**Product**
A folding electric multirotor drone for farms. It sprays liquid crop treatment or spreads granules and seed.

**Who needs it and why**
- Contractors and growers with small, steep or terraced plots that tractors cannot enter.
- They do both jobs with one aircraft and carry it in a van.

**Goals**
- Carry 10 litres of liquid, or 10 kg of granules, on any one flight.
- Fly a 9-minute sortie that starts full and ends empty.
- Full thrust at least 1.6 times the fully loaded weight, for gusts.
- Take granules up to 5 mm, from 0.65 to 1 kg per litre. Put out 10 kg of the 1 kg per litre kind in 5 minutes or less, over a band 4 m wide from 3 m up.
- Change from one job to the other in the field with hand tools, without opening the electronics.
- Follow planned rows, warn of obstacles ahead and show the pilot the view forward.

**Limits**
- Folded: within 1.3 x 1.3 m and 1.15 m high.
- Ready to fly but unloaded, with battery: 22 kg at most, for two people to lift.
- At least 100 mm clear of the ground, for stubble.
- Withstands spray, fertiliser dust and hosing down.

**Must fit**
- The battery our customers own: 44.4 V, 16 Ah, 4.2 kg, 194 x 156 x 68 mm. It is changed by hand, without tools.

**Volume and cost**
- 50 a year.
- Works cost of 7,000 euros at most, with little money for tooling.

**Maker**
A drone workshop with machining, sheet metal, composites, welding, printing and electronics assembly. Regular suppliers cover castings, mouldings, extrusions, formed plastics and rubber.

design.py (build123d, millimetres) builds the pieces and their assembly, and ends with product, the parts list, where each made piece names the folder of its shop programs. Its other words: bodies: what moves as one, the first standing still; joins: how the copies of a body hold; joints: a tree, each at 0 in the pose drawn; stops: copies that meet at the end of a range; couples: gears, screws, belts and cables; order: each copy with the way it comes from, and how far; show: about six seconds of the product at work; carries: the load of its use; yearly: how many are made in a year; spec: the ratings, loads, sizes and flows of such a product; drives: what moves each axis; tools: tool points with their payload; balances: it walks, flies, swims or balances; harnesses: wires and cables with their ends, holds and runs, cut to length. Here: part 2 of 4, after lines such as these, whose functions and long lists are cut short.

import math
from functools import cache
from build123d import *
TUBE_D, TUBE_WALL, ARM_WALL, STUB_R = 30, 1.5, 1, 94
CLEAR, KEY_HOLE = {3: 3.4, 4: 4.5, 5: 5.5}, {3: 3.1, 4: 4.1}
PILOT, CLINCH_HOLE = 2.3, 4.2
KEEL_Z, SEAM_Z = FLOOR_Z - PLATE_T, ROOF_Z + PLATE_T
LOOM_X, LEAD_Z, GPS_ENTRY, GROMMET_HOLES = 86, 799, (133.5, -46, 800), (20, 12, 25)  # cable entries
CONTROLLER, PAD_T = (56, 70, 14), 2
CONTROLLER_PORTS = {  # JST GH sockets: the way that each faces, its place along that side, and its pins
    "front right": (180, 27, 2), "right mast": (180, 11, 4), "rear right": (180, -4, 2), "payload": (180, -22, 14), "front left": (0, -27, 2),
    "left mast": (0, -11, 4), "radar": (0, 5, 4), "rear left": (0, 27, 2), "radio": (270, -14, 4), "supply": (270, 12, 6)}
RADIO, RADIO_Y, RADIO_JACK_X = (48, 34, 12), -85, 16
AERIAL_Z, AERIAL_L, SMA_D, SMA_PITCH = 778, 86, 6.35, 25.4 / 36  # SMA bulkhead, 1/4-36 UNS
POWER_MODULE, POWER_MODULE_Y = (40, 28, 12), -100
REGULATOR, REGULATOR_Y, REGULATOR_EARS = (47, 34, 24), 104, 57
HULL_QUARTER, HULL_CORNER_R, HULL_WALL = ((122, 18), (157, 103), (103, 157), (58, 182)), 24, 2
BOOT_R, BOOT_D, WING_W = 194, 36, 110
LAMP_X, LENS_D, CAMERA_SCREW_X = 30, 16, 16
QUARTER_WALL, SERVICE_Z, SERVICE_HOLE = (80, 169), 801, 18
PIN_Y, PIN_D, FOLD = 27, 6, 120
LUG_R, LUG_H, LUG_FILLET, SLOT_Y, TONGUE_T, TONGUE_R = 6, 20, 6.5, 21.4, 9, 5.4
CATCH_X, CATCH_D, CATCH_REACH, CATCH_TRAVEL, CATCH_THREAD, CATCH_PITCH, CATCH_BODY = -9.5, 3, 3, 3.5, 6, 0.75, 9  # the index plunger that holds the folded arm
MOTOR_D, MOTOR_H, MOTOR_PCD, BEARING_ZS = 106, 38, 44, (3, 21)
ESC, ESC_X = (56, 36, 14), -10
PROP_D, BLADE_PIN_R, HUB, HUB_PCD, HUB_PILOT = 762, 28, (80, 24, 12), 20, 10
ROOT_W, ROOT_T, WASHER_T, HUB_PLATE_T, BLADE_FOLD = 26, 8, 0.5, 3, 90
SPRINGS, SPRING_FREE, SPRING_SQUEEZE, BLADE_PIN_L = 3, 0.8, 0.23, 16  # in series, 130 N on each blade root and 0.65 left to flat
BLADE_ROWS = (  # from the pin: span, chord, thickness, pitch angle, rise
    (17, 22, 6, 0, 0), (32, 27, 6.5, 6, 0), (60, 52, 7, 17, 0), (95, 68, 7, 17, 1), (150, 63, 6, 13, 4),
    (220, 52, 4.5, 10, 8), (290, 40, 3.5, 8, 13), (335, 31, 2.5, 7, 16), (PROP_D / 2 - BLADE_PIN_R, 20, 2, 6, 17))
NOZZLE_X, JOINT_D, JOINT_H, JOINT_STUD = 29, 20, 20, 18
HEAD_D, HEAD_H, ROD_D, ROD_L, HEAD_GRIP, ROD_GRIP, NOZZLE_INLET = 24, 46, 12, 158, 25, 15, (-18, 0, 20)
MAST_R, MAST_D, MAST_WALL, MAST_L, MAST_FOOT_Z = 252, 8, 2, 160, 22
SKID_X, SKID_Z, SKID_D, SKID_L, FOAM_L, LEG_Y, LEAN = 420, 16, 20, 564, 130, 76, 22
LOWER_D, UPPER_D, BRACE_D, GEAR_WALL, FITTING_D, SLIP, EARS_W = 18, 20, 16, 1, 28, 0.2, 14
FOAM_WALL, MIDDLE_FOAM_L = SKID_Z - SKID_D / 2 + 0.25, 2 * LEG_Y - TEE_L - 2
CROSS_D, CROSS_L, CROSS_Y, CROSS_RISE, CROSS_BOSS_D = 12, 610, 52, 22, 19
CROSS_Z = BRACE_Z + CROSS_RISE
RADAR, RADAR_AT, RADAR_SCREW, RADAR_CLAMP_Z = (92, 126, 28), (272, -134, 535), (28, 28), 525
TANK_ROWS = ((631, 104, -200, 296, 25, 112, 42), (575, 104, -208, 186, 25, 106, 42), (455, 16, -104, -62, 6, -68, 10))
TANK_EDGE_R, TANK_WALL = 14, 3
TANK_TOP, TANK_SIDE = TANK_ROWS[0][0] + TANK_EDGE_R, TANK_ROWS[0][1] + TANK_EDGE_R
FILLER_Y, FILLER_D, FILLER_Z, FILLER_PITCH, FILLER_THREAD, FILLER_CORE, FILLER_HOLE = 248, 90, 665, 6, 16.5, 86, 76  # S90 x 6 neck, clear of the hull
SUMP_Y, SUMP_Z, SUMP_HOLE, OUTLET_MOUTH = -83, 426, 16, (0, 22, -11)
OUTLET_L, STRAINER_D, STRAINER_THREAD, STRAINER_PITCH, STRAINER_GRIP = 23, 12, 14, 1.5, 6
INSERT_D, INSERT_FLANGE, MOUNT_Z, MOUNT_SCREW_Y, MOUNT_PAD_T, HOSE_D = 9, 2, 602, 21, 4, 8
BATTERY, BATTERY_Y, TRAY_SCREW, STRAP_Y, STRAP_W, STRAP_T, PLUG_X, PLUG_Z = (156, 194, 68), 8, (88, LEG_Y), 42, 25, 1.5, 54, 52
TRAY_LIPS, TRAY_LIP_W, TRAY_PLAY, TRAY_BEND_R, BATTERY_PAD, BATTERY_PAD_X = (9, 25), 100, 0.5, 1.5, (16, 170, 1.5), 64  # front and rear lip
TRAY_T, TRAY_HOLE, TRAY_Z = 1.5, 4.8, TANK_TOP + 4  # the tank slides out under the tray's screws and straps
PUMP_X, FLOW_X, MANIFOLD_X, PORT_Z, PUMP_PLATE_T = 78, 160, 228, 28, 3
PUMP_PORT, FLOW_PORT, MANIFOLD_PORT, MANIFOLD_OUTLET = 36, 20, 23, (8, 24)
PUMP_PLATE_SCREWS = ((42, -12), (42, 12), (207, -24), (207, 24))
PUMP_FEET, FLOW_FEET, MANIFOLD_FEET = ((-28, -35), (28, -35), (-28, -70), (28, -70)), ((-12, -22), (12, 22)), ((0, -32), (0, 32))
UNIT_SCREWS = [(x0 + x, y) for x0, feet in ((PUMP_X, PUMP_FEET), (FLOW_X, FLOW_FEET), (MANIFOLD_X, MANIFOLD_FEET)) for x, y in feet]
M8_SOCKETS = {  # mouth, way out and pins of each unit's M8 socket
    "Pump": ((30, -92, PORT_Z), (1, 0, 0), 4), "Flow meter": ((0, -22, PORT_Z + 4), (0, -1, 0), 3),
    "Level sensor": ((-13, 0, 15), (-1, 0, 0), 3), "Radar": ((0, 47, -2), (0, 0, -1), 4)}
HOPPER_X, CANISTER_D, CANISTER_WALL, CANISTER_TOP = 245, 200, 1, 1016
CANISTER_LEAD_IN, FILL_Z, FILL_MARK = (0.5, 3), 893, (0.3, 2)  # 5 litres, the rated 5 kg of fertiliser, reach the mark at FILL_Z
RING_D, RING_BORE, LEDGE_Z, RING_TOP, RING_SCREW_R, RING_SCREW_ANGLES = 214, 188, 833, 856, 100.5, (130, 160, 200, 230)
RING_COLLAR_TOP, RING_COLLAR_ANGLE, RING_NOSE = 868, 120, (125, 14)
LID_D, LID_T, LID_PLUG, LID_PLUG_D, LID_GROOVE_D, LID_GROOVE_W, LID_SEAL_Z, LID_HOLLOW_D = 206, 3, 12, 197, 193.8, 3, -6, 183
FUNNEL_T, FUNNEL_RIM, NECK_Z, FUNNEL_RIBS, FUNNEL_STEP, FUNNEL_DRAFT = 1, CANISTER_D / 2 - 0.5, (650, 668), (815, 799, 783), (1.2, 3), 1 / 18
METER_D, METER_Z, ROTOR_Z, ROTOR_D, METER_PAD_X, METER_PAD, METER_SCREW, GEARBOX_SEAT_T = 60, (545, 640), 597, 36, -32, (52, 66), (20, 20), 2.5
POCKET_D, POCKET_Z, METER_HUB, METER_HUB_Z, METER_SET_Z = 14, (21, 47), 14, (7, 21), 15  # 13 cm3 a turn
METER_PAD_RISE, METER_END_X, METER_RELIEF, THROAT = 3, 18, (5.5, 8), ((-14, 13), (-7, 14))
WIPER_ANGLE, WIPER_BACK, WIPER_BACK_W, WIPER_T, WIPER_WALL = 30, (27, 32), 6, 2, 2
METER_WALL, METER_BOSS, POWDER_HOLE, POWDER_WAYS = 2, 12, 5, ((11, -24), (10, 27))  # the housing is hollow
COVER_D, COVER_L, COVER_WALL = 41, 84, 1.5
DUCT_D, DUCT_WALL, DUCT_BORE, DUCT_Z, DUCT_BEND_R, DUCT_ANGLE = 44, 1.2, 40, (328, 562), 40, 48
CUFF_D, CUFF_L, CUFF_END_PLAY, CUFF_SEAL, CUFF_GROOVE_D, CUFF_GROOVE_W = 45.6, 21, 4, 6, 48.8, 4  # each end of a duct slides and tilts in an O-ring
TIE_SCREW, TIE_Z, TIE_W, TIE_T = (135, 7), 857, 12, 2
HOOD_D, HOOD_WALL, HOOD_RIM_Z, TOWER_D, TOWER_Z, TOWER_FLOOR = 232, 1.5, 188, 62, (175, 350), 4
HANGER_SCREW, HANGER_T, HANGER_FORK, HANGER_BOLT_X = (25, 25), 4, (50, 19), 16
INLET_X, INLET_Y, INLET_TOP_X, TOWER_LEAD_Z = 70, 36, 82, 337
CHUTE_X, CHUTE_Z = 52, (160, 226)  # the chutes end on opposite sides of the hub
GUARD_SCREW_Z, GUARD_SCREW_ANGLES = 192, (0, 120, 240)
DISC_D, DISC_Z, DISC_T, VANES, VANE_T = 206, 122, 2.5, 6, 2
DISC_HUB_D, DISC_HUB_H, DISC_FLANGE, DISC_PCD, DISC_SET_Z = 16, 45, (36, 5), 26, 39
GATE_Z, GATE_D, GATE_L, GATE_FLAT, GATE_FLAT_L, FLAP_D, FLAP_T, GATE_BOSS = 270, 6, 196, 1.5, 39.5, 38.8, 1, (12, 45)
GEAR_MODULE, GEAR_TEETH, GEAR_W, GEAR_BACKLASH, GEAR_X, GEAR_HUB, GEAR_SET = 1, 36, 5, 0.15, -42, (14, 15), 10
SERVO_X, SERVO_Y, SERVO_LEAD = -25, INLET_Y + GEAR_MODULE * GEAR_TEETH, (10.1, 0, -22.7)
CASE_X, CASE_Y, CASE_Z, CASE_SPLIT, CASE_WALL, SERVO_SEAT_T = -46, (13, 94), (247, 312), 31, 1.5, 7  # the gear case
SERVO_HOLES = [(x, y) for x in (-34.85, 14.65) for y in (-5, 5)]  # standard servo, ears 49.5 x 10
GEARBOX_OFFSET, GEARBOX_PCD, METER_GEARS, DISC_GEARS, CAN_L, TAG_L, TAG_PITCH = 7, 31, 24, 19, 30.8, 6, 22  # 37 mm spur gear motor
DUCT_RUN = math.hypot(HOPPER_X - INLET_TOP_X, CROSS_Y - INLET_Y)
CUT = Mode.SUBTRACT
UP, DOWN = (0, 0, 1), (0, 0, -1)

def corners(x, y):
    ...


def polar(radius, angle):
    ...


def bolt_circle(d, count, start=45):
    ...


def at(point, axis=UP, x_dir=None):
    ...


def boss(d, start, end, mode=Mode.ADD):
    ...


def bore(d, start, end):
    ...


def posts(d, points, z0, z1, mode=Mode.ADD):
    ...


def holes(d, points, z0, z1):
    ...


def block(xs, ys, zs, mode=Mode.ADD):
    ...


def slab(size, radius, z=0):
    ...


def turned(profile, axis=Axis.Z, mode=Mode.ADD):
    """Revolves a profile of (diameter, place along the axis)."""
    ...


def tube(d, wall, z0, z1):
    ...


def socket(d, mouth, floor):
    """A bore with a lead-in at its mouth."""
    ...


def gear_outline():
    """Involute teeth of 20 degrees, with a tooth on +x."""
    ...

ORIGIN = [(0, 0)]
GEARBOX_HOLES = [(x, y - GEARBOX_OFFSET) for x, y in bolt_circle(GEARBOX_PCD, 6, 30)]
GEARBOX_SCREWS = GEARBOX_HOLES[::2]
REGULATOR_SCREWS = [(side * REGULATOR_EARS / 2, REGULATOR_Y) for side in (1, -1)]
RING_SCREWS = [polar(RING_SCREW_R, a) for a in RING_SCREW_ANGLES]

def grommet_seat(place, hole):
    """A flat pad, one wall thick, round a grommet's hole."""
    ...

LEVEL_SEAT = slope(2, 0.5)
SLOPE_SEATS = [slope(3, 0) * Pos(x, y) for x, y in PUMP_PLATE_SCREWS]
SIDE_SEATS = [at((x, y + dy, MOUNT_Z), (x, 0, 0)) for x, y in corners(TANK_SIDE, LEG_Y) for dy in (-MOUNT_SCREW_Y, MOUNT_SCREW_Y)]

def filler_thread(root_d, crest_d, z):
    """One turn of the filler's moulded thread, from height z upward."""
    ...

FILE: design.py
def tank_body(inset=0):
    points = [(side * x, y, z) for z, half, front, rear, corner, shoulder, tail in TANK_ROWS for side in (1, -1)
              for x, y in ((half - corner, front), (half, front + corner), (half, shoulder), (tail, rear))]
    with BuildPart() as body:
        ConvexPolyhedron(points)
        offset(amount=TANK_EDGE_R - inset)
        posts(FILLER_CORE - 2 * inset, [(0, FILLER_Y)], TANK_ROWS[0][0], FILLER_Z - inset)
        with Locations((0, SUMP_Y, SUMP_Z + inset)):
            Cone(20 - inset * 0.8, 25 - inset, 24 - inset, align=(Align.CENTER, Align.CENTER, Align.MIN))
        for z, radius in ((SUMP_Z + inset, 6 - inset), (TANK_TOP - inset, 3 + inset)):
            fillet([edge for edge in body.edges() if edge.is_closed and abs(edge.center().Z - z) < 0.01], radius)
        if not inset:
            add(Pos(0, FILLER_Y, FILLER_Z) * Rot(0, 0, 90) * filler_thread(FILLER_CORE - 1, FILLER_D, -10))
    return body.part


def make_tank():
    with BuildPart() as tank:
        add(tank_body())
        add(tank_body(TANK_WALL), mode=CUT)
        holes(SUMP_HOLE, [(0, SUMP_Y)], SUMP_Z, SUMP_Z + 5)
        holes(FILLER_HOLE, [(0, FILLER_Y)], FILLER_Z - 5, FILLER_Z)
        with Locations(*SLOPE_SEATS, *SIDE_SEATS):
            Cylinder(INSERT_D / 2, 10, mode=CUT)
        with Locations(LEVEL_SEAT):
            Cylinder(SUMP_HOLE / 2, 10, mode=CUT)
    return tank.part


TRAY_END = BATTERY[1] / 2 + TRAY_PLAY - TRAY_BEND_R  # where the lips' bends begin


def tray_floor():
    with BuildSketch() as floor:
        RectangleRounded(2 * TRAY_SCREW[0] + 16, 2 * TRAY_END, 12)
        with Locations(*corners((BATTERY[0] + STRAP_T) / 2, STRAP_Y)):
            SlotOverall(STRAP_W + 5, 4, rotation=90, mode=CUT)
        with GridLocations(0, 84, 1, 2):
            RectangleRounded(108, 72, 10, mode=CUT)
        with Locations((0, -BATTERY_Y)), Locations(*corners(*TRAY_SCREW)):
            Circle(TRAY_HOLE / 2, mode=CUT)
    return floor.sketch


def make_battery_plate():  # the pack is lifted over the low front lip and lies between both
    floor = tray_floor()
    with BuildPart() as plate:
        extrude(floor, TRAY_T)
        for end, height in zip((-1, 1), TRAY_LIPS):
            with BuildSketch(Plane((0, end * TRAY_END, TRAY_T + TRAY_BEND_R), x_dir=(0, end, 0), z_dir=(end, 0, 0))):
                Circle(TRAY_BEND_R + TRAY_T)
                Circle(TRAY_BEND_R, mode=CUT)
                Rectangle(height, height, align=(Align.MIN, Align.MAX), mode=Mode.INTERSECT)
                with Locations((TRAY_BEND_R, 0)):
                    Rectangle(TRAY_T, height - TRAY_BEND_R, align=Align.MIN)
            extrude(amount=TRAY_LIP_W / 2, both=True)
    return plate.part


def make_battery_pad():
    with BuildPart() as pad:
        slab(BATTERY_PAD, 4)
    return pad.part


def make_pump_plate():
    with BuildPart() as plate:
        with BuildSketch() as plan:
            Polygon((33, 22), (33, -22), (42, -78), (114, -78), (130, -39), (246, -39), (246, 39), (130, 39), align=None)
            fillet(plan.vertices(), 6)
        extrude(amount=PUMP_PLATE_T)
        holes(36, [(PUMP_X, 0), (PUMP_X, -50), (125, 0), (168, 0), (222, 0)], 0, PUMP_PLATE_T)
        holes(CLEAR[5], PUMP_PLATE_SCREWS, 0, PUMP_PLATE_T)
        holes(3, UNIT_SCREWS, 0, PUMP_PLATE_T)
    return plate.part


# Hoppers

TIE_INSERTS = [(TIE_SCREW[0] - HOPPER_X, side * TIE_SCREW[1]) for side in (1, -1)]


def make_hopper_ring():
    """It stands on the top plate's wing, and the tie strap pulls on its buttress: the two take the hopper's overhang as a couple."""
    seat, nose = CANISTER_D + 2 * SLIP, RING_NOSE[0] - HOPPER_X
    with BuildPart() as ring:
        turned([(RING_D - 8, SEAM_Z), (RING_D, SEAM_Z), (RING_D, LEDGE_Z), (seat + 4, LEDGE_Z + 4), (seat + 4, RING_TOP), (seat + 1.6, RING_TOP),
                (seat, RING_TOP - 0.8), (seat, LEDGE_Z), (RING_BORE, LEDGE_Z), (RING_BORE, LEDGE_Z - 3), (RING_D - 8, LEDGE_Z - 3)])
        with BuildSketch(Plane.XZ.rotated((0, 0, RING_COLLAR_ANGLE))):
            Polygon(*[(across / 2, z) for across, z in ((RING_BORE, SEAM_Z), (RING_D, SEAM_Z), (RING_D, RING_COLLAR_TOP - 3), (seat + 8, RING_COLLAR_TOP),
                      (seat + 2, RING_COLLAR_TOP), (seat, RING_COLLAR_TOP - 1), (seat, LEDGE_Z), (RING_BORE, LEDGE_Z))], align=None)
        revolve(axis=Axis.Z, revolution_arc=360 - 2 * RING_COLLAR_ANGLE)
        with BuildSketch(Plane.XY.offset(SEAM_Z + 4)):
            Polygon(polar(RING_D / 2 - 1, 147), (nose, RING_NOSE[1]), (nose, -RING_NOSE[1]), polar(RING_D / 2 - 1, -147), align=None)
            Circle(seat / 2 + 1, mode=CUT)
        extrude(amount=TIE_Z - SEAM_Z - 4)
        block((nose, -seat / 2 - 2), (-RING_NOSE[1] - 1, RING_NOSE[1] + 1), (TIE_Z, RING_COLLAR_TOP), CUT)
        holes(4, RING_SCREWS, SEAM_Z, SEAM_Z + 8)
        holes(5, TIE_INSERTS, TIE_Z, TIE_Z - 10)
    return ring.part


def funnel_wall(inset, neck_end=NECK_Z[0]):
    """The funnel's wall from flange to neck, as (radius, height); it steps inward at each rib."""
    step, step_h = FUNNEL_STEP
    ribbed = [(0, LEDGE_Z + inset), *[row for k, z in enumerate(FUNNEL_RIBS) for row in ((k, z), (k + 1, z - step_h))], (len(FUNNEL_RIBS), 748)]
    neck = 25 - (NECK_Z[0] - neck_end) * FUNNEL_DRAFT
    return [*[(93 - inset - steps * step - (LEDGE_Z - z) * FUNNEL_DRAFT, z) for steps, z in ribbed],
            (70 - inset * 0.8, 708 + inset * 0.6), (26.2 - inset, NECK_Z[1] + 4 + inset * 0.4), (neck - inset, neck_end)]


def funnel_line(inset, rim, neck_end=NECK_Z[0]):
    with BuildLine() as line:
        FilletPolyline((rim, LEDGE_Z + inset), *funnel_wall(inset, neck_end), radius=[1 + inset, *[4] * 2 * len(FUNNEL_RIBS), 60 - inset, 60 - inset, 6 + inset])
    return line.line


def make_funnel():
    with BuildPart() as funnel:
        with BuildSketch(Plane.XZ):
            with BuildLine():
                add(funnel_line(0, FUNNEL_RIM))
                add(funnel_line(FUNNEL_T, FUNNEL_RIM))
                Line((FUNNEL_RIM, LEDGE_Z), (FUNNEL_RIM, LEDGE_Z + FUNNEL_T))
                Line(funnel_wall(0)[-1], funnel_wall(FUNNEL_T)[-1])
            make_face()
        revolve(axis=Axis.Z)
    return funnel.part


CANISTER_L, CANISTER_MARK = (z - LEDGE_Z - FUNNEL_T for z in (CANISTER_TOP, FILL_Z))
CANISTER_BORE = CANISTER_D - 2 * CANISTER_WALL
CANISTER_MOUTH = [(CANISTER_BORE + 2 * CANISTER_LEAD_IN[0], CANISTER_L), (CANISTER_BORE, CANISTER_L - CANISTER_LEAD_IN[1])]


def make_canister():
    with BuildPart() as canister:
        turned([(CANISTER_BORE, 0), (CANISTER_D, 0), (CANISTER_D, CANISTER_L), *CANISTER_MOUTH])
        holes(CANISTER_BORE + 2 * FILL_MARK[0], ORIGIN, CANISTER_MARK - FILL_MARK[1], CANISTER_MARK)
    return canister.part


def make_hopper_lid():
    upper, lower = (LID_SEAL_Z + side * LID_GROOVE_W / 2 for side in (1, -1))
    with BuildPart() as lid:
        turned([(0, LID_T), (LID_D, LID_T), (LID_D, 0), (LID_PLUG_D, 0), (LID_PLUG_D, upper), (LID_GROOVE_D, upper), (LID_GROOVE_D, lower),
                (LID_PLUG_D, lower), (LID_PLUG_D, 1 - LID_PLUG), (LID_PLUG_D - 2, -LID_PLUG), (LID_HOLLOW_D, -LID_PLUG), (LID_HOLLOW_D, 0), (0, 0)])
    return lid.part


def make_neck_collar():  # its spigot fits the tooled inside of the funnel's neck, and resin fills the groove round it
    low, (neck, top) = METER_Z[1], NECK_Z
    with BuildPart() as collar:
        turned([(47.6, low), (64, low), (66, low + 1), (66, top - 4), (61, top), (57, top), (57, neck), (47.9, neck), (47.9, neck + 7.5),
                (47, neck + 8), (45, neck + 8), (42, neck + 2), (42, neck), (46.2, neck), (46.2, low + 0.7)])
        with Locations((0, 0, (low + top) / 2)), PolarLocations(34, 18):
            Cylinder(2, top - low, mode=CUT)
    return collar.part


def cuff(place):
    """The socket for one end of a feed duct, from its mouth at place inward."""
    with Locations(place):
        socket(CUFF_D, (0, 0, 0), (0, 0, CUFF_L))
        holes(CUFF_GROOVE_D, ORIGIN, CUFF_SEAL - CUFF_GROOVE_W / 2, CUFF_SEAL + CUFF_GROOVE_W / 2)


def meter_pad():
    with BuildSketch() as pad, Locations((0, METER_PAD_RISE)):
        RectangleRounded(*METER_PAD, 4)
    return pad.sketch


METER_SEAT = at((METER_PAD_X - GEARBOX_SEAT_T, 0, ROTOR_Z), (1, 0, 0), (0, 1, 0))
WIPER_SEAT = Pos(0, 0, ROTOR_Z) * Rot(WIPER_ANGLE, 0, 0)
COVER_ENTRY = at((0, -GEARBOX_OFFSET, -COVER_L), DOWN)


def meter_inlet():
    """The way from the neck to the rotor. A flat wall covers the wiper's foot and ends above its lip, which alone meets the granules."""
    with BuildPart() as inlet:
        turned([(0, ROTOR_Z + 12), (13, ROTOR_Z + 12), (42, METER_Z[1] - 5), (42, NECK_Z[0]), (0, NECK_Z[0])])
        block(*THROAT, (ROTOR_Z, METER_Z[1]))
        with Locations(WIPER_SEAT):
            block((-METER_D, METER_D), (-METER_D, WIPER_BACK_W / 2 + WIPER_WALL), (0, METER_D), CUT)
            block(THROAT[0], (0, ROTOR_D / 4), (0, WIPER_BACK[0] - WIPER_WALL))
    return inlet.part


def meter_hollow():
    """The room between the housing's skin and the walls of its passages. The powder leaves by holes that the meter plate covers."""
    wall, skin = METER_WALL, METER_D - 2 * METER_WALL
    low, high = METER_Z[0] + CUFF_L + wall, METER_Z[1] - wall
    with BuildPart() as hollow:
        turned([(DUCT_BORE + 2 * wall, low), (skin, low), (skin, high), (42 + 3 * wall, high), (13 + 3 * wall, ROTOR_Z + 12), (ROTOR_D + 2 * wall, ROTOR_Z - 10)])
        bore(ROTOR_D + 1 + 2 * wall, (METER_PAD_X, 0, ROTOR_Z), (METER_D, 0, ROTOR_Z))
        block(*[(start - wall, end + wall) for start, end in THROAT], (ROTOR_Z, high), CUT)
        block((-METER_D, METER_D), (-METER_D, THROAT[1][0]), (low, high), CUT)  # solid round the wiper
        block((-METER_D, 0), (-METER_D, METER_BOSS / 2), (low, ROTOR_Z), CUT)  # and behind the gearbox screw's head
        for y, z in corners(*METER_SCREW):
            bore(METER_BOSS, (METER_PAD_X, y, ROTOR_Z + z), (METER_PAD_X + METER_BOSS, y, ROTOR_Z + z))
        for y, z in POWDER_WAYS:
            boss(POWDER_HOLE, (METER_PAD_X, y, ROTOR_Z + z), (METER_PAD_X + METER_BOSS - 1, y, ROTOR_Z + z))
    return hollow.part


def make_meter_housing():
    (low, high), pad, inlet, hollow, length = METER_Z, meter_pad(), meter_inlet(), meter_hollow(), (METER_PAD_X, METER_END_X)
    with BuildPart() as housing:
        turned([(0, low), (METER_D - 6, low), (METER_D, low + 6), (METER_D, high), (46, high), (46, NECK_Z[0]), (0, NECK_Z[0])])
        extrude(METER_SEAT * Pos(0, 0, GEARBOX_SEAT_T) * pad, -METER_PAD_X)
        cuff(Pos(0, 0, low))
        turned([(0, low), (DUCT_BORE, low), (DUCT_BORE, low + CUFF_L), (ROTOR_D - 1, ROTOR_Z - 10), (0, ROTOR_Z - 10)], mode=CUT)
        add([inlet, hollow], mode=CUT)
        socket(ROTOR_D + 1, (METER_PAD_X, 0, ROTOR_Z), (METER_END_X, 0, ROTOR_Z))
        with BuildSketch(Plane(WIPER_SEAT * at((THROAT[0][0], 0, 0), (1, 0, 0), (0, 1, 0)))):  # behind the lip the wall stands more than a granule off the rotor
            with Locations((0, METER_RELIEF[1] - METER_RELIEF[0])):
                Circle(ROTOR_D / 2 + METER_RELIEF[0])
            Rectangle(METER_D, METER_D, align=(Align.MAX, Align.CENTER), mode=Mode.INTERSECT)
        extrude(amount=THROAT[0][1] - THROAT[0][0], mode=CUT)
        with Locations(WIPER_SEAT):  # the wiper slides in from the drive's side
            block(length, (-WIPER_T / 2 - SLIP, WIPER_T / 2 + SLIP), (0, WIPER_BACK[0]), CUT)
            block(length, (-WIPER_BACK_W / 2 - 0.1, WIPER_BACK_W / 2 + 0.1), (WIPER_BACK[0], WIPER_BACK[1] + SLIP), CUT)
        bore(8.5, (METER_END_X, 0, ROTOR_Z), (25, 0, ROTOR_Z))
        head = ROTOR_Z + GEARBOX_SCREWS[2][1]
        bore(8.5, (METER_PAD_X, 0, head), (METER_PAD_X + 3, 0, head))
        for y, z in corners(*METER_SCREW):
            bore(PILOT, (METER_PAD_X, y, ROTOR_Z + z), (METER_PAD_X + 10, y, ROTOR_Z + z))
    return housing.part


def make_meter_rotor():  # along the gear motor's shaft, from its face
    with BuildPart() as rotor:
        turned([(0, 6.5), (ROTOR_D, 6.5), (ROTOR_D, 50.5), (ROTOR_D - 2, 51.5), (8, 51.5), (8, 57), (6, 58), (0, 58)])
        holes(POCKET_D, bolt_circle(ROTOR_D - 2, 6, 30), *POCKET_Z)
        hexagon(METER_HUB + SLIP, 0, METER_HUB_Z[1], CUT)
        holes(8, ORIGIN, 0, METER_HUB_Z[1] + 1)
        bore(KEY_HOLE[4], (0, 0, METER_SET_Z), (0, ROTOR_D, METER_SET_Z))
    return rotor.part


def make_meter_hub():  # for a 6 mm D shaft; its hexagon drives the rotor, and its set screw pins it
    with BuildPart() as hub:
        hexagon(METER_HUB, *METER_HUB_Z)
        holes(6, ORIGIN, *METER_HUB_Z)
        bore(4, (0, 0, METER_SET_Z), (0, METER_HUB, METER_SET_Z))
    return hub.part


def make_motor_cover():
    flange, centre = meter_pad(), [(0, -GEARBOX_OFFSET)]
    with BuildPart() as cover:
        extrude(flange, -HULL_WALL)
        posts(COVER_D, centre, -COVER_L, 0)
        fillet(cover.edges().sort_by(Axis.Z)[0], 2)
        holes(COVER_D - 2 * COVER_WALL, centre, HULL_WALL - COVER_L, 0)
        holes(GROMMET_HOLES[1], centre, -COVER_L, 0)
        holes(CLEAR[3], corners(*METER_SCREW), -HULL_WALL, 0)
    return cover.part


def make_meter_plate():
    outline = meter_pad()
    with BuildPart() as plate:
        extrude(outline, GEARBOX_SEAT_T)
        holes(12.3, ORIGIN, 0, GEARBOX_SEAT_T)
        holes(CLEAR[3], GEARBOX_SCREWS + corners(*METER_SCREW), 0, GEARBOX_SEAT_T)
    return plate.part


def make_feed_duct():
    low, high = DUCT_Z
    drop = DUCT_RUN / math.tan(math.radians(DUCT_ANGLE))
    with BuildPart() as duct:
        with BuildLine(Plane.XZ):
            FilletPolyline((0, high), (0, (low + high + drop) / 2), (-DUCT_RUN, (low + high - drop) / 2), (-DUCT_RUN, low), radius=DUCT_BEND_R)
        with BuildSketch(Plane.XY.offset(high)):
            Circle(DUCT_D / 2)
            Circle(DUCT_D / 2 - DUCT_WALL, mode=CUT)
        sweep()
    return duct.part


def make_tie_strap():
    x, y = TIE_SCREW
    with BuildPart() as strap:
        with BuildSketch() as plan:
            Rectangle(2 * x, TIE_W)
            with Locations((x, 0), (-x, 0)):
                SlotCenterToCenter(2 * y, TIE_W + 2, rotation=90)
            fillet([v for v in plan.vertices() if abs(v.Y) < y - 0.1], 0.8)
        extrude(amount=TIE_T)
        holes(KEY_HOLE[4], corners(x, y), 0, TIE_T)
    return strap.part


# Spreader

INLET_TOP = DUCT_Z[0] - CUFF_END_PLAY + CUFF_L
INLET_CUFFS = [at((side * INLET_TOP_X, INLET_Y, INLET_TOP), DOWN) for side in (1, -1)]


def inlet_body(side, d, top_d):
    """An inlet from its chute over the disc, past the gate, to the duct's cuff."""
    neck = INLET_TOP - CUFF_L - HOOD_WALL
    rows = ((CHUTE_X, 0, CHUTE_Z[0], d), (INLET_X, INLET_Y, CHUTE_Z[1], d), (INLET_X, INLET_Y, GATE_Z + 24, d), (INLET_TOP_X, INLET_Y, neck, top_d))
    with BuildPart() as inlet:
        for x, y, z, across in rows:
            with BuildSketch(Plane.XY.offset(z)), Locations((side * x, y)):
                Circle(across / 2)
        loft(ruled=True)
        posts(top_d, [(side * INLET_TOP_X, INLET_Y)], neck, INLET_TOP)
    return inlet.part


def gear_case(ys):
    """The length of the case round the gate's gears that lies between two planes across it."""
    with BuildPart() as case:
        for inset, mode in ((0, Mode.ADD), (CASE_WALL, CUT)):
            block((CASE_X + inset, SERVO_X), (CASE_Y[0] + inset, CASE_Y[1] + CASE_WALL - inset), (CASE_Z[0] + inset, CASE_Z[1] - inset), mode)
        block((CASE_X, SERVO_X), ys, CASE_Z, Mode.INTERSECT)
    return case.part


SERVO_SEAT = at((SERVO_X, SERVO_Y, GATE_Z), (-1, 0, 0), DOWN)
DISC_MOTOR_SEAT = at((0, 0, TOWER_Z[0] + TOWER_FLOOR), DOWN, (-1, 0, 0))
TOWER_ENTRY = at((0, TOWER_D / 2 - 0.5, TOWER_LEAD_Z), (0, 1, 0))
CASE_SCREWS = [Vector(SERVO_X + SERVO_SEAT_T / 2, CASE_Y[1], z) for z in (CASE_Z[0] + 15, CASE_Z[1] - 15)]

def make_spreader_hood():
    (low, high), case, rim = TOWER_Z, gear_case((CASE_Y[0], CASE_SPLIT)), HOOD_D - 2 * HOOD_WALL
    with BuildPart() as hood:
        turned([(HOOD_D, HOOD_RIM_Z), (HOOD_D, 198), (180, 224), (150, 229), (0, 232), (0, HOOD_RIM_Z)])
        block((SERVO_X, SERVO_X + SERVO_SEAT_T), (SERVO_Y - 16, CASE_Y[1]), (210, CASE_Z[1]))
        block((SERVO_X, SERVO_X + HOOD_WALL), CASE_Y, CASE_Z)
        add(case)
        block((CASE_X, CASE_X + CASE_WALL), (CASE_SPLIT, INLET_Y), (GATE_Z - 5, GATE_Z + 5))  # shuts the cover's slot
        turned([(rim, HOOD_RIM_Z), (rim, 197.4), (178.5, 222.6), (149.6, 227.5), (0, 230.5), (0, HOOD_RIM_Z)], mode=CUT)
        posts(TOWER_D, ORIGIN, low, high)
        posts(12, corners(*HANGER_SCREW), high - 14, high)
        for side in (1, -1):
            add(inlet_body(side, DUCT_BORE + 2 * HOOD_WALL, CUFF_GROOVE_D + 2 * HOOD_WALL))
            boss(GATE_BOSS[0], *[(side * INLET_X + end * GATE_BOSS[1] / 2, INLET_Y, GATE_Z) for end in (1, -1)])
            add(inlet_body(side, DUCT_BORE, DUCT_BORE + 2), mode=CUT)
        for place in INLET_CUFFS:
            cuff(place)
        holes(TOWER_D - 2 * HOOD_WALL, ORIGIN, low + TOWER_FLOOR, high)
        holes(PILOT, corners(*HANGER_SCREW), high - 11, high)
        bore(GATE_D + 0.3, (-GATE_L, INLET_Y, GATE_Z), (GATE_L, INLET_Y, GATE_Z))
        grommet_seat(TOWER_ENTRY, GROMMET_HOLES[1])  # for the motor's cable
        for screw in CASE_SCREWS:
            bore(PILOT, screw, screw - (0, 10, 0))
        with Locations(DISC_MOTOR_SEAT):
            holes(12.4, ORIGIN, 0, TOWER_FLOOR)
            holes(CLEAR[3], GEARBOX_SCREWS, 0, TOWER_FLOOR)
            holes(7, GEARBOX_SCREWS, GEARBOX_SEAT_T, TOWER_FLOOR)
        with Locations(SERVO_SEAT):
            block((-30.6, 10.4), (-10.3, 10.3), (-8, 1), CUT)
            holes(2.7, SERVO_HOLES, -8, 1)
        for angle in GUARD_SCREW_ANGLES:
            bore(CLEAR[3], (*polar(HOOD_D / 2 - 4, angle), GUARD_SCREW_Z), (*polar(HOOD_D / 2 + 1, angle), GUARD_SCREW_Z))
    return hood.part


def make_gear_cover():
    back = CASE_Y[1] + CASE_WALL
    case = gear_case((CASE_SPLIT + SLIP, back))
    with BuildPart() as cover:
        add(case)
        block((SERVO_X, SERVO_X + SERVO_SEAT_T), (CASE_Y[1], back), CASE_Z)
        block((CASE_X, CASE_X + CASE_WALL), (CASE_SPLIT, INLET_Y + SLIP), (GATE_Z - 5 - SLIP, GATE_Z + 5 + SLIP), CUT)
        bore(GATE_D + 0.6, (CASE_X, INLET_Y, GATE_Z), (SERVO_X, INLET_Y, GATE_Z))
        for screw in CASE_SCREWS:
            bore(CLEAR[3], screw, screw + (0, CASE_WALL, 0))
    return cover.part


def make_spreader_hanger():  # its forks are open upward, so that the spreader comes off the cross rods by four bolts
    top, (length, width) = TOWER_Z[1], HANGER_FORK
    with BuildPart() as hanger:
        slab((2 * HANGER_SCREW[0] + 12, 2 * HANGER_SCREW[1] + 12, HANGER_T), 6, top)
        block((-7, 7), (0, 2 * CROSS_Y), (top + 1, CROSS_Z))
        block((-22, 22), (-6, 6), (top + 1, CROSS_Z))
        for y in (0, 2 * CROSS_Y):
            boss(width, (-length / 2, y, CROSS_Z), (length / 2, y, CROSS_Z))
            block((-length / 2, length / 2), (y - width / 2, y + width / 2), (CROSS_Z, CROSS_Z + 7))
            bore(CROSS_D + SLIP, (-length, y, CROSS_Z), (length, y, CROSS_Z))
            block((-length, length), (y - (CROSS_D + SLIP) / 2, y + (CROSS_D + SLIP) / 2), (CROSS_Z, CROSS_Z + width), CUT)
            for x in (-HANGER_BOLT_X, HANGER_BOLT_X):
                boss(8, (x, y - width / 2, CROSS_Z), (x, y - width / 2 + 3, CROSS_Z))
                boss(8, (x, y + width / 2, CROSS_Z), (x, y + width / 2 - 3, CROSS_Z))
                bore(CLEAR[3], (x, y - width, CROSS_Z), (x, y + width, CROSS_Z))
        holes(CLEAR[3], corners(*HANGER_SCREW), top, top + HANGER_T)
    return hanger.part


def make_spreader_guard():
    skirt, top, step = HOOD_D - 2 * HOOD_WALL, GUARD_SCREW_Z + 4, HOOD_RIM_Z - SLIP  # the skirt stands 11 off the disc, over two granules
    outside, inside = skirt - 2 * SLIP, skirt - 2 * SLIP - 2 * HOOD_WALL
    with BuildPart() as guard:
        turned([(HOOD_D, DISC_Z), (HOOD_D, step), (outside, step), (outside, top), (inside, top), (inside, step - 1), (skirt, step - 4), (skirt, DISC_Z)])
        with BuildSketch(Plane.XY.offset(DISC_Z)):  # open but for a skirt on the right
            Polygon((0, 0), polar(HOOD_D, -150), (HOOD_D, -HOOD_D), (HOOD_D, HOOD_D), polar(HOOD_D, 150), align=None)
        extrude(amount=50, mode=CUT)
        for angle in GUARD_SCREW_ANGLES:
            boss(7, (*polar(inside / 2 - 5, angle), GUARD_SCREW_Z), (*polar(inside / 2 + 1, angle), GUARD_SCREW_Z))
            bore(PILOT, (*polar(inside / 2 - 6, angle), GUARD_SCREW_Z), (*polar(HOOD_D / 2, angle), GUARD_SCREW_Z))
    return guard.part


def make_spreader_disc():
    with BuildPart() as disc:
        posts(DISC_D, ORIGIN, 0, DISC_T)
        with PolarLocations(0, VANES):
            block((DISC_FLANGE[0] / 2 + 4, DISC_D / 2 - 1), (-VANE_T / 2, VANE_T / 2), (0, 26))
        holes(CLEAR[3], bolt_circle(DISC_PCD, 3, 0), 0, DISC_T)
    return disc.part


def make_disc_hub():
    flange_d, flange_t = DISC_FLANGE
    with BuildPart() as hub:
        turned([(6, 0), (flange_d, 0), (flange_d, flange_t), (DISC_HUB_D, flange_t), (DISC_HUB_D, DISC_HUB_H - 0.5), (DISC_HUB_D - 1, DISC_HUB_H), (6, DISC_HUB_H)])
        holes(3, bolt_circle(DISC_PCD, 3, 0), 0, flange_t)
        bore(4, (0, 0, DISC_SET_Z), (0, DISC_HUB_D, DISC_SET_Z))
    return hub.part


GATE_FLATS = [(-INLET_X, GATE_FLAT_L), (INLET_X, GATE_FLAT_L), (GEAR_X + GEAR_SET, 8)]


def make_gate_shaft():
    with BuildPart() as shaft:
        boss(GATE_D, (-GATE_L / 2, 0, 0), (GATE_L / 2, 0, 0))
        for x, length in GATE_FLATS:
            block((x - length / 2, x + length / 2), (-GATE_D, GATE_D), (GATE_FLAT, GATE_D), CUT)
        holes(3, [(-INLET_X, 0), (INLET_X, 0)], -GATE_D, GATE_D)
    return shaft.part


def make_gate_flap():
    with BuildPart() as flap:
        posts(FLAP_D, ORIGIN, 0, FLAP_T)
        holes(3.2, ORIGIN, 0, FLAP_T)
    return flap.part


def make_gate_gear():
    teeth = gear_outline()
    with BuildPart() as gear:
        extrude(teeth, GEAR_W, UP)
        posts(GEAR_HUB[0], ORIGIN, 0, GEAR_HUB[1])
        holes(GATE_D, ORIGIN, 0, GEAR_HUB[1])
        bore(4, (0, 0, GEAR_SET), (GEAR_HUB[0], 0, GEAR_SET))
    return gear.part


# Bought units: the rotor drive

def make_motor_base():
    with BuildPart() as base:
        turned([(24, 0), (84, 0), (MOTOR_D - 4, 4), (MOTOR_D - 4, 6), (54, 6), (54, 7), (32, 7), (32, 27), (24, 27), (24, 21), (21, 21), (21, 9), (24, 9)])
        holes(4, bolt_circle(MOTOR_PCD, 4), 0, 7)
        holes(11, bolt_circle(70, 8, 22.5), 0, 7)  # drains
    return base.part


def make_motor_stator():  # 96 x 20, 36 wound teeth
    with BuildPart() as stator:
        with BuildSketch(Plane.XY.offset(7)):
            Circle(35.5)
            with PolarLocations(41, 36):
                Rectangle(14, 4.6)
            Circle(16, mode=CUT)
            with PolarLocations(26, 8):
                Circle(7, mode=CUT)
        extrude(amount=20)
    return stator.part


def make_motor_bearing():  # 6901
    with BuildPart() as bearing:
        turned([(12, 0), (15.8, 0), (15.8, 0.3), (21, 0.3), (21, 0), (24, 0), (24, 6), (21, 6), (21, 5.7), (15.8, 5.7), (15.8, 6), (12, 6)])
    return bearing.part


def make_motor_can():  # with its 42 magnets
    with BuildPart() as can:
        with BuildSketch(Plane.XY.offset(7)):
            Circle(MOTOR_D / 2 - 1)
            Circle(MOTOR_D / 2 - 2.5, mode=CUT)
            with PolarLocations(49.8, 42):
                Rectangle(2.4, 5.8)
        extrude(amount=21)
    return can.part


def make_motor_bell():  # the spoked cap with shaft and retainer
    with BuildPart() as bell:
        turned([(0, 1), (15, 1), (15, 2.95), (11.96, 2.95), (11.96, 27.05), (15, 27.05), (15, 28), (30, 28), (34, 34), (95, 33), (100, 28), (MOTOR_D, 28),
                (MOTOR_D, 33), (MOTOR_D - 8, 36.5), (36, MOTOR_H), (HUB_PILOT - 0.04, MOTOR_H), (HUB_PILOT - 0.04, MOTOR_H + 3), (HUB_PILOT - 2, MOTOR_H + 4), (0, MOTOR_H + 4)])
        holes(3, bolt_circle(HUB_PCD, 4), MOTOR_H - 10, MOTOR_H)
        holes(20, bolt_circle(66, 8, 22.5), 29, MOTOR_H)
    return bell.part


def blade(spin):
    aerofoil = ((0.35, 0), (0.25, 0.42), (0, 0.58), (-0.35, 0.38), (-0.65, 0), (-0.35, -0.2), (0, -0.42), (0.25, -0.34))
    with BuildPart() as piece:
        for span, chord, thickness, angle, rise in BLADE_ROWS:
            lead = 0.15 * chord * (span < 40)
            with BuildSketch(Plane.YZ.offset(span)):
                with BuildLine():
                    section_points = [Vector(u * chord + lead, v * thickness).rotate(Axis.Z, angle) for u, v in aerofoil]
                    Spline(*[(spin * p.X, p.Y + rise) for p in section_points], periodic=True)
                make_face()
        loft()
        posts(ROOT_W, ORIGIN, -ROOT_T / 2, ROOT_T / 2)
        block((0, 20), (-ROOT_W / 2, ROOT_W / 2), (-ROOT_T / 2, ROOT_T / 2))
        holes(PIN_D + 0.05, ORIGIN, -ROOT_T, ROOT_T)
    return piece.part


def make_blade_ccw():
    return blade(1)


def make_blade_cw():
    return blade(-1)


def make_pod_lamp():  # 5 mm LED
    with BuildPart() as lamp:
        turned([(0, 0), (5.8, 0), (5.8, 1), (4.95, 1), (4.95, 8.6), (0, 8.6)])
        fillet(lamp.edges().sort_by(Axis.Z)[-1], 2.3)
    return lamp.part


def cased_unit(size):
    with BuildPart() as unit:
        slab(size, 3)
        chamfer(unit.edges().group_by(Axis.Z)[-1], 1)
    return unit.part


def make_speed_controller():
    return cased_unit(ESC)


# Bought units: avionics and supply

def controller_port(name):
    angle, along, _ = CONTROLLER_PORTS[name]
    return Rot(0, 0, angle) * at((CONTROLLER[angle % 180 > 0] / 2, along, CONTROLLER[2] / 2), (1, 0, 0), (0, 1, 0))


def make_flight_controller():
    with BuildPart() as controller:
        add(cased_unit(CONTROLLER))
        for name, (_, _, pins) in CONTROLLER_PORTS.items():
            with Locations(controller_port(name)):
                Box(1.25 * pins + 2, 4.3, 5, mode=CUT)
    return controller.part


def make_damping_pad():
    with BuildPart() as pad:
        slab((CONTROLLER[0] - 4, CONTROLLER[1] - 4, PAD_T), 3)
    return pad.part


def make_radio():
    return cased_unit(RADIO)


def make_aerial_socket():
    with BuildPart() as jack:
        hexagon(9.5, -HULL_WALL - 2, -HULL_WALL)
        turned([(0, 9), (SMA_D, 9), (SMA_D, -HULL_WALL - 2), (4, -HULL_WALL - 2), (4, -10), (0, -10)])
    return jack.part


def make_aerial_nut():
    with BuildPart() as nut:
        hexagon(8, 0, 2)
        holes(SMA_D, ORIGIN, 0, 2)
    return nut.part


def make_aerial():  # it hangs below the frame's plates
    with BuildPart() as aerial:
        turned([(0, 9), (SMA_D, 9), (SMA_D, 4), (9, 4), (9, 14), (7, 14), (7, 22), (0, 22)])
        with Locations(at((-5, 0, 22), (1, 0, 0))):
            Cone(5, 3.5, AERIAL_L, align=(Align.CENTER, Align.CENTER, Align.MIN))
        fillet(aerial.edges().sort_by(Axis.X)[-1], 2.5)
    return aerial.part


def make_service_plug():  # shuts the hole for the flight controller's USB lead
    with BuildPart() as plug:
        turned([(0, 6), (SERVICE_HOLE + 2, 6), (SERVICE_HOLE + 5, 4), (SERVICE_HOLE + 5, 0), (SERVICE_HOLE + 0.4, 0), (SERVICE_HOLE + 0.4, -HULL_WALL),
                (SERVICE_HOLE + 2, -HULL_WALL), (SERVICE_HOLE - 1, -5), (SERVICE_HOLE - 5, -5), (SERVICE_HOLE - 5, 3), (0, 3)])
    return plug.part


def make_power_module():
    return cased_unit(POWER_MODULE)


def make_regulator():
    with BuildPart() as regulator:
        add(cased_unit(REGULATOR))
        slab((REGULATOR_EARS + 10, 14, 2), 3)
        holes(CLEAR[3], [(x, 0) for x, _ in REGULATOR_SCREWS], 0, 2)
    return regulator.part


def make_camera():
    with BuildPart() as camera:
        slab((82, 24, 16), 8, -16)
        turned([(0, 0), (LENS_D, 0), (LENS_D, 8), (11, 8), (9, 6.5), (3, 7.3), (0, 7.3)])
        holes(3, [(-CAMERA_SCREW_X, 0), (CAMERA_SCREW_X, 0)], -6, 0)
    return camera.part


def make_headlamp():
    with BuildPart() as lamp:
        posts(LENS_D, ORIGIN, 0, 7)
        fillet(lamp.edges().sort_by(Axis.Z)[-1], 3)
    return lamp.part


def make_satellite_receiver():
    with BuildPart() as puck:
        turned([(MAST_D + 0.1, -10), (14, -10), (18, 2), (64, 2), (70, 6), (70, 16), (0, 16), (0, 0), (MAST_D + 0.1, 0)])
        fillet(puck.edges().sort_by(Axis.Z)[-1], 7)
    return puck.part


def m8_socket(name):
    mouth, out, _ = M8_SOCKETS[name]
    boss(11, mouth, Vector(mouth) - Vector(out) * 10)
    bore(8.2, mouth, Vector(mouth) - Vector(out) * 7)


def make_radar():
    with BuildPart() as radar:
        slab(RADAR, 30)
        fillet(radar.edges().group_by(Axis.Z)[-1], 9)
        holes(3, corners(*RADAR_SCREW), 0, 7)
        holes(5, corners(30, 36), RADAR[2] - 3, RADAR[2])
        m8_socket("Radar")
    return radar.part


def make_battery():
    with BuildPart() as battery:
        block(*[(-s / 2, s / 2) for s in BATTERY[:2]], (0, BATTERY[2]))
        fillet(battery.edges(), 3)
        block((PLUG_X - 12, PLUG_X + 12), (BATTERY[1] / 2 - 10, BATTERY[1] / 2), (PLUG_Z - 6, PLUG_Z + 6), CUT)
    return battery.part


def make_battery_plug():
    with BuildPart() as plug:
        block((-12.02, 12.02), (-10, 0), (-6.02, 6.02))
        block((-16, 16), (0, 24), (-11, 11))
        chamfer(plug.edges().group_by(Axis.Y)[-1], 2)
    return plug.part


def make_battery_strap():  # its tail goes through the buckle and back over the pack
    under, half = TRAY_T + BATTERY_PAD[2], BATTERY[0] / 2
    with BuildPart() as strap:
        with BuildSketch(Plane.XZ), Locations((0, (BATTERY[2] - under) / 2)):
            RectangleRounded(BATTERY[0] + 2 * STRAP_T, BATTERY[2] + under + 2 * STRAP_T, 1 + STRAP_T)
            RectangleRounded(BATTERY[0], BATTERY[2] + under, 1, mode=CUT)
        extrude(amount=STRAP_W / 2, both=True)
        block((5 - half, half - 15), (-STRAP_W / 2, STRAP_W / 2), (BATTERY[2], BATTERY[2] + 2 * STRAP_T))
        block((half - 15, half - 5), (-STRAP_W / 2 - 3, STRAP_W / 2 + 3), (BATTERY[2], BATTERY[2] + 4))
    return strap.part


def make_grommet(hole, cable):
    with BuildPart() as grommet:
        inside = {25: 19, 20: 15, 12: 8}[hole]
        outside = 2 * hole - inside
        turned([(inside, 2), (outside, 2), (outside, 0), (hole, 0), (hole, -2), (outside, -2), (outside, -4), (inside, -4)])
        posts(hole, ORIGIN, -1.5, -0.5)
        holes(cable, ORIGIN, -4, 2)
    return grommet.part


def make_arm_boot():
    with BuildPart() as boot:
        grip = TUBE_D - 1.5
        turned([(grip, -10), (BOOT_D - 1, -10), (BOOT_D + 0.6, -8), (BOOT_D + 0.6, 0), (BOOT_D + 8, 0), (BOOT_D + 8, 4), (TUBE_D + 4, 12), (grip, 12)])
    return boot.part


def foam_sleeve(length):
    with BuildPart() as sleeve:
        tube(2 * SKID_Z, FOAM_WALL, -length / 2, length / 2)
    return sleeve.part


def make_end_sleeve():
    return foam_sleeve(FOAM_L)


def make_middle_sleeve():
    return foam_sleeve(MIDDLE_FOAM_L)


def make_skid_plug():
    with BuildPart() as plug:
        inside = SKID_D - 2 * GEAR_WALL
        posts(SKID_D, ORIGIN, 0, 3)
        fillet(plug.edges().sort_by(Axis.Z)[-1], 1.2)
        posts(inside - 2.4, ORIGIN, -11, 0)
        for rib in range(1, 5):
            posts(inside + 0.08, ORIGIN, -2.4 * rib, 0.9 - 2.4 * rib)
        holes(inside - 4.8, ORIGIN, -11, 0)
    return plug.part


# Bought units: the sprayer

def make_tank_insert():
    with BuildPart() as insert:
        turned([(5, INSERT_FLANGE), (16, INSERT_FLANGE), (16, 0), (INSERT_D, 0), (INSERT_D, -10), (0, -10), (0, -8), (5, -8)])
    return insert.part


def make_tank_cap():
    with BuildPart() as cap:
        turned([(2, 0), (FILLER_D + 1, 0), (FILLER_D + 1, -FILLER_THREAD), (FILLER_D + 12, -FILLER_THREAD), (FILLER_D + 12, 1), (FILLER_D + 8, 3),
                (24, 3), (22, 7), (2, 7)])
        holes(10, bolt_circle(FILLER_D + 18, 16), -FILLER_THREAD, 5)
        add(Rot(0, 0, 90) * filler_thread(FILLER_D + 2, FILLER_CORE + 1, -12.3))
    return cap.part


def make_tank_outlet():
    thread_end = STRAINER_GRIP - OUTLET_L
    with BuildPart() as outlet:
        turned([(0, TANK_WALL), (SUMP_HOLE, TANK_WALL), (SUMP_HOLE, 0), (28, 0), (28, -3), (22, -3), (22, -OUTLET_L), (0, -OUTLET_L)])
        boss(15, (0, 0, OUTLET_MOUTH[2]), OUTLET_MOUTH)
        bore(8, (0, 0, OUTLET_MOUTH[2]), OUTLET_MOUTH)
        holes(STRAINER_D + SLIP, ORIGIN, -OUTLET_L, TANK_WALL)
        holes(17, ORIGIN, thread_end, -5)
        holes(STRAINER_THREAD, ORIGIN, -OUTLET_L, thread_end)
    return outlet.part


def make_sump_strainer():  # unscrews downward for cleaning, and so drains the tank
    thread_end, port = STRAINER_GRIP - OUTLET_L, OUTLET_MOUTH[2]
    with BuildPart() as strainer:
        turned([(0, 18), (STRAINER_D - 1, 18), (STRAINER_D, 17), (STRAINER_D, thread_end), (STRAINER_THREAD, thread_end), (STRAINER_THREAD, -OUTLET_L),
                (22, -OUTLET_L), (22, -OUTLET_L - 1.5), (0, -OUTLET_L - 1.5)])
        hexagon(17, -OUTLET_L - 6, -OUTLET_L - 1.5)
        holes(STRAINER_D - 3, ORIGIN, port - 5, 16.5)
        bore(7.5, (0, -STRAINER_D, port), (0, STRAINER_D, port))
        with PolarLocations(STRAINER_D / 2, 10):
            block((-2, 2), (-0.5, 0.5), (TANK_WALL, 16), CUT)
    return strainer.part


def make_pump():
    with BuildPart() as pump:
        boss(54, (0, -22, PORT_Z), (0, 22, PORT_Z))
        boss(44, (0, -100, PORT_Z), (0, -22, PORT_Z))
        block((-34, 34), (-77, -28), (0, 3))
        block((-12, 12), (-77, -28), (0, 12))
        boss(18, (-PUMP_PORT, 0, PORT_Z), (PUMP_PORT, 0, PORT_Z))
        bore(8, (-PUMP_PORT, 0, PORT_Z), (PUMP_PORT, 0, PORT_Z))
        bore(26, (0, -88, PORT_Z), (0, -42, PORT_Z))
        bore(6.05, (0, -100, PORT_Z), (0, -20, PORT_Z))
        bore(24, (0, -21, PORT_Z), (0, -10, PORT_Z))
        holes(CLEAR[3], PUMP_FEET, 0, 3)
        m8_socket("Pump")
    return pump.part


def make_pump_rotor():  # magnet rotor, shaft and eccentric
    with BuildPart() as rotor:
        boss(6, (0, -99, 0), (0, -12, 0))
        boss(25, (0, -87, 0), (0, -42.1, 0))
        boss(16, (2, -20, 0), (2, -11, 0))
    return rotor.part


def make_flow_meter():
    with BuildPart() as meter:
        slab((34, 54, 3), 4)
        posts(30, ORIGIN, 0, PORT_Z + 12)
        boss(17, (-FLOW_PORT, 0, PORT_Z), (FLOW_PORT, 0, PORT_Z))
        bore(8, (-FLOW_PORT, 0, PORT_Z), (FLOW_PORT, 0, PORT_Z))
        holes(CLEAR[3], FLOW_FEET, 0, 3)
        m8_socket("Flow meter")
    return meter.part


def make_manifold():
    x, y = MANIFOLD_OUTLET
    with BuildPart() as manifold:
        slab((14, 74, 3), 4)
        block((-7, 7), (-4, 4), (0, PORT_Z))
        boss(20, (-MANIFOLD_PORT, 0, PORT_Z), (18, 0, PORT_Z))
        for side in (1, -1):
            boss(14, (side * x, -y, PORT_Z), (side * x, y, PORT_Z))
            bore(5, (side * x, -y, PORT_Z), (side * x, y, PORT_Z))
        bore(8, (-MANIFOLD_PORT, 0, PORT_Z), (14, 0, PORT_Z))
        holes(CLEAR[3], MANIFOLD_FEET, 0, 3)
    return manifold.part


def make_level_sensor():
    with BuildPart() as sensor:
        turned([(0, 21), (14, 21), (14, 4), (26, 4), (26, 2), (12, 2), (12, -50), (0, -50)])
        hexagon(20, 4, 8)
        m8_socket("Level sensor")
    return sensor.part


def make_level_seal():  # its 2.5 mm wall is squeezed to 2 in the tank's hole
    with BuildPart() as seal:
        turned([(12, 2), (24, 2), (24, 0), (SUMP_HOLE + 1, 0), (SUMP_HOLE + 1, -3.4), (SUMP_HOLE + 2, -3.4), (14, -8), (12, -8)])
    return seal.part


def make_nozzle_body():  # with its anti-drip valve at the side
    x, _, top = NOZZLE_INLET
    with BuildPart() as body:
        turned([(0, ROD_GRIP), (18, ROD_GRIP), (18, 0), (22, -4), (22, -28), (17, -30), (17, -42), (0, -42)])
        posts(14, [(x, 0)], -14, top)
        block((x, 0), (-5, 5), (-13, -1))
        boss(16, (0, 0, -17), (-30, 0, -17))
        boss(24, (-28, 0, -17), (-42, 0, -17))
        holes(ROD_D + 0.1, ORIGIN, 0, ROD_GRIP)
        holes(5, [(x, 0)], -10, top)
        bore(4, (x, 0, -7), (0, 0, -7))
        holes(5, ORIGIN, -42, -4)
    return body.part


def make_nozzle_cap():  # bayonet cap with the flat-fan tip
    with BuildPart() as cap:
        turned([(17, -34), (28, -34), (30, -38), (30, -50), (22, -54), (11, -54), (9, -61), (1.2, -61), (1.2, -56), (5, -54), (5, -42), (17, -42)])
        with PolarLocations(16, 4, 45):
            block((-3, 4), (-2.5, 2.5), (-49, -37))
        block((-0.5, 0.5), (-6, 6), (-62, -59), CUT)
    return cap.part


# Bought units: the spreader's drives

def gear_motor(gears):
    with BuildPart() as motor:
        centre, end = [(0, -GEARBOX_OFFSET)], -gears - CAN_L
        posts(37, centre, -3, 0)
        posts(36.4, centre, -gears, 0)
        posts(37, centre, -gears, 1 - gears)
        posts(34.5, centre, end, -gears)
        fillet(motor.edges().filter_by(GeomType.CIRCLE).group_by(Axis.Z)[0], 2)
        posts(10, centre, end - 2.5, end)
        posts(12, ORIGIN, 0, 6)
        holes(3, GEARBOX_HOLES, -3, 0)
        holes(6.06, ORIGIN, -6, 6)
        with Locations((0, -GEARBOX_OFFSET, end - TAG_L / 2)), GridLocations(TAG_PITCH, 0, 2, 1):
            Box(0.5, 3, TAG_L)
    return motor.part


def make_meter_motor():
    return gear_motor(METER_GEARS)


def make_disc_motor():
    return gear_motor(DISC_GEARS)


def make_meter_wiper():  # strikes off the pockets, and gives way to a granule that stands proud
    length = (METER_PAD_X, METER_END_X)
    with BuildPart() as wiper:
        block(length, (-WIPER_BACK_W / 2, WIPER_BACK_W / 2), WIPER_BACK)
        block(length, (-WIPER_T / 2, WIPER_T / 2), (ROTOR_D / 2 + 0.1, WIPER_BACK[0]))
    return wiper.part


def make_motor_shaft():
    with BuildPart() as shaft:
        posts(6, ORIGIN, -5.9, 21)
        chamfer(shaft.edges().group_by(Axis.Z)[-1], 0.5)
        block((-3, 3), (2.5, 4), (9, 21), CUT)
    return shaft.part


def make_servo():
    with BuildPart() as case:
        block((-30.3, 10.1), (-10, 10), (-26.7, 10))
        fillet(case.edges().filter_by(Axis.Z), 1)
        with BuildSketch(Plane.XY.offset(4.86), Plane.XY.offset(-17.52)), Locations((-10.1, 0)):  # seams between lid, middle and floor
            Rectangle(41.4, 21)
            Rectangle(39.9, 19.5, mode=CUT)
        extrude(amount=0.25, mode=CUT)
        with BuildSketch(), Locations((-10.1, 0)):
            RectangleRounded(54.5, 20, 1.6)
        extrude(amount=2.5)
        posts(13, ORIGIN, 10, 11.6)
        posts(10, [(-8, 0)], 10, 11.6)
        holes(4.4, SERVO_HOLES, 0, 2.5)
        holes(6.3, ORIGIN, 9.6, 11.6)
        with Locations(SERVO_LEAD):
            Box(3, 4.5, 1.9, mode=CUT)
    return case.part


def make_servo_output():
    with BuildPart() as output:
        turned([(0, 9.6), (5.9, 9.6), (5.9, 15.4), (3, 15.4), (3, 10.6), (0, 10.6)])
        with Locations((0, 0, 13.7)), PolarLocations(2.95, 25):
            Box(0.59, 0.31, 3.4, mode=CUT)
    return output.part


def make_servo_gear():
    teeth = gear_outline()
    with BuildPart() as gear:
        extrude(teeth, GEAR_W, UP)
        holes(5.9, ORIGIN, 1.6, GEAR_W)
        with PolarLocations(2.9, 25, -180 / GEAR_TEETH):  # 25-tooth spline
            block((-0.2, 0.2), (-0.14, 0.14), (1.6, 4.9))
        holes(3.2, ORIGIN, 0, GEAR_W)
    return gear.part


# Standard parts

def hexagon(flats, z0, z1, mode=Mode.ADD, turn=0):
    with BuildSketch(Plane.XY.offset(z0)) as plan:
        RegularPolygon(flats / 2, 6, major_radius=False, rotation=turn)
    extrude(plan.sketch, z1 - z0, mode=mode)


def shank(d, length):
    return [(d, 0), (d, 0.12 * d - length), (0.76 * d, -length), (0, -length)]


@cache
def make_cap_screw(d, length):  # ISO 4762
    head, key = {3: (5.5, 2.5), 4: (7, 3)}[d]
    with BuildPart() as screw:
        turned([(0, d), (0.9 * head, d), (head, 0.9 * d), (head, 0), *shank(d, length)])
        hexagon(key, 0.45 * d, d, CUT)
    return screw.part


@cache
def make_button_screw(d, length):  # ISO 7380
    with BuildPart() as screw:
        turned([(0, 0.55 * d), (0.9 * d, 0.55 * d), (1.6 * d, 0.3 * d), (1.9 * d, 0.08 * d), (1.9 * d, 0), *shank(d, length)])
        hexagon({3: 2, 4: 2.5, 5: 3}[d], 0.22 * d, d, CUT)
    return screw.part


@cache
def make_tapping_screw(d, length):
    with BuildPart() as screw:
        turned([(0, 0.83 * d), (1.25 * d, 0.83 * d), (1.9 * d, 0.48 * d), (1.9 * d, 0), (d, 0), (d, 0.8 * d - length), (0.2 * d, -length), (0, -length)])
        with PolarLocations(0, 2, angular_range=180):
            block((-d / 2, d / 2), (-0.35, 0.35), (0.38 * d, d), CUT)
    return screw.part


def make_set_screw(length):  # ISO 4026, M4
    with BuildPart() as screw:
        turned([(0, 0), *shank(4, length)])
        hexagon(2, -2, 0, CUT)
    return screw.part


def make_shoulder_screw(length):  # ISO 7379, 6 with M5
    with BuildPart() as screw:
        turned([(0, length + 4.5), (9.2, length + 4.5), (10, length + 4.1), (10, length), (5.96, length), (5.96, 0), *shank(5, 9.5)])
        hexagon(3, length + 2.1, length + 4.5, CUT)
    return screw.part


@cache
def make_lock_nut(d):  # ISO 10511
    flats, body, height = {3: (5.5, 2.4, 4), 5: (8, 4.7, 6.2)}[d]
    with BuildPart() as nut:
        hexagon(flats, 0, body)
        turned([(0, body), (0.94 * flats, body), (0.8 * flats, height), (0, height)])
        holes(d, ORIGIN, 0, height)
    return nut.part


@cache
def make_insert(d):  # heat-set, twice as long as its thread is wide
    with BuildPart() as insert:
        tube(d + 1, 0.5, -2 * d, 0)
    return insert.part


def make_clinch_nut():  # M3
    with BuildPart() as nut:
        turned([(3, 1.5), (6.3, 1.5), (6.3, 0), (CLINCH_HOLE, 0), (CLINCH_HOLE, -0.9), (3, -0.9)])
    return nut.part


@cache
def make_washer(inside, d):
    with BuildPart() as washer:
        tube(d, (d - inside) / 2, 0, WASHER_T)
    return washer.part


def make_disc_spring():  # DIN 2093 C 12.5, at its free height
    with BuildPart() as spring:
        turned([(12.5, 0), (12.5, 0.35), (6.2, SPRING_FREE), (6.2, SPRING_FREE - 0.35)])
    return spring.part


def make_o_ring(inside, cord):
    with BuildPart() as ring:
        Torus((inside + cord) / 2, cord / 2)
    return ring.part


def make_lid_seal():  # round foam cord, squeezed from 3 to 2.1
    return make_o_ring(LID_GROOVE_D, LID_GROOVE_W)


def make_catch_body():
    with BuildPart() as body:
        posts(CATCH_THREAD, ORIGIN, -5, 0)
        hexagon(7, 0, CATCH_BODY, turn=30)
        holes(CATCH_D + 0.06, ORIGIN, -5, CATCH_BODY)
    return body.part


def make_catch_pin():  # its spring lies inside the body
    tip = (TONGUE_T - LUG_H) / 2 - CATCH_REACH
    with BuildPart() as pin:
        turned([(0, tip), (CATCH_D - 0.6, tip), (CATCH_D, tip + 0.3), (CATCH_D, CATCH_BODY), (7, CATCH_BODY), (7, 13), (12, 16), (12, 18), (9, 20), (0, 20)])
    return pin.part


def make_rod_joint():  # rubber buffer with two M6 studs
    with BuildPart() as joint:
        posts(JOINT_D, ORIGIN, 0, JOINT_H)
        posts(6, ORIGIN, -JOINT_STUD, JOINT_H + JOINT_STUD)
    return joint.part
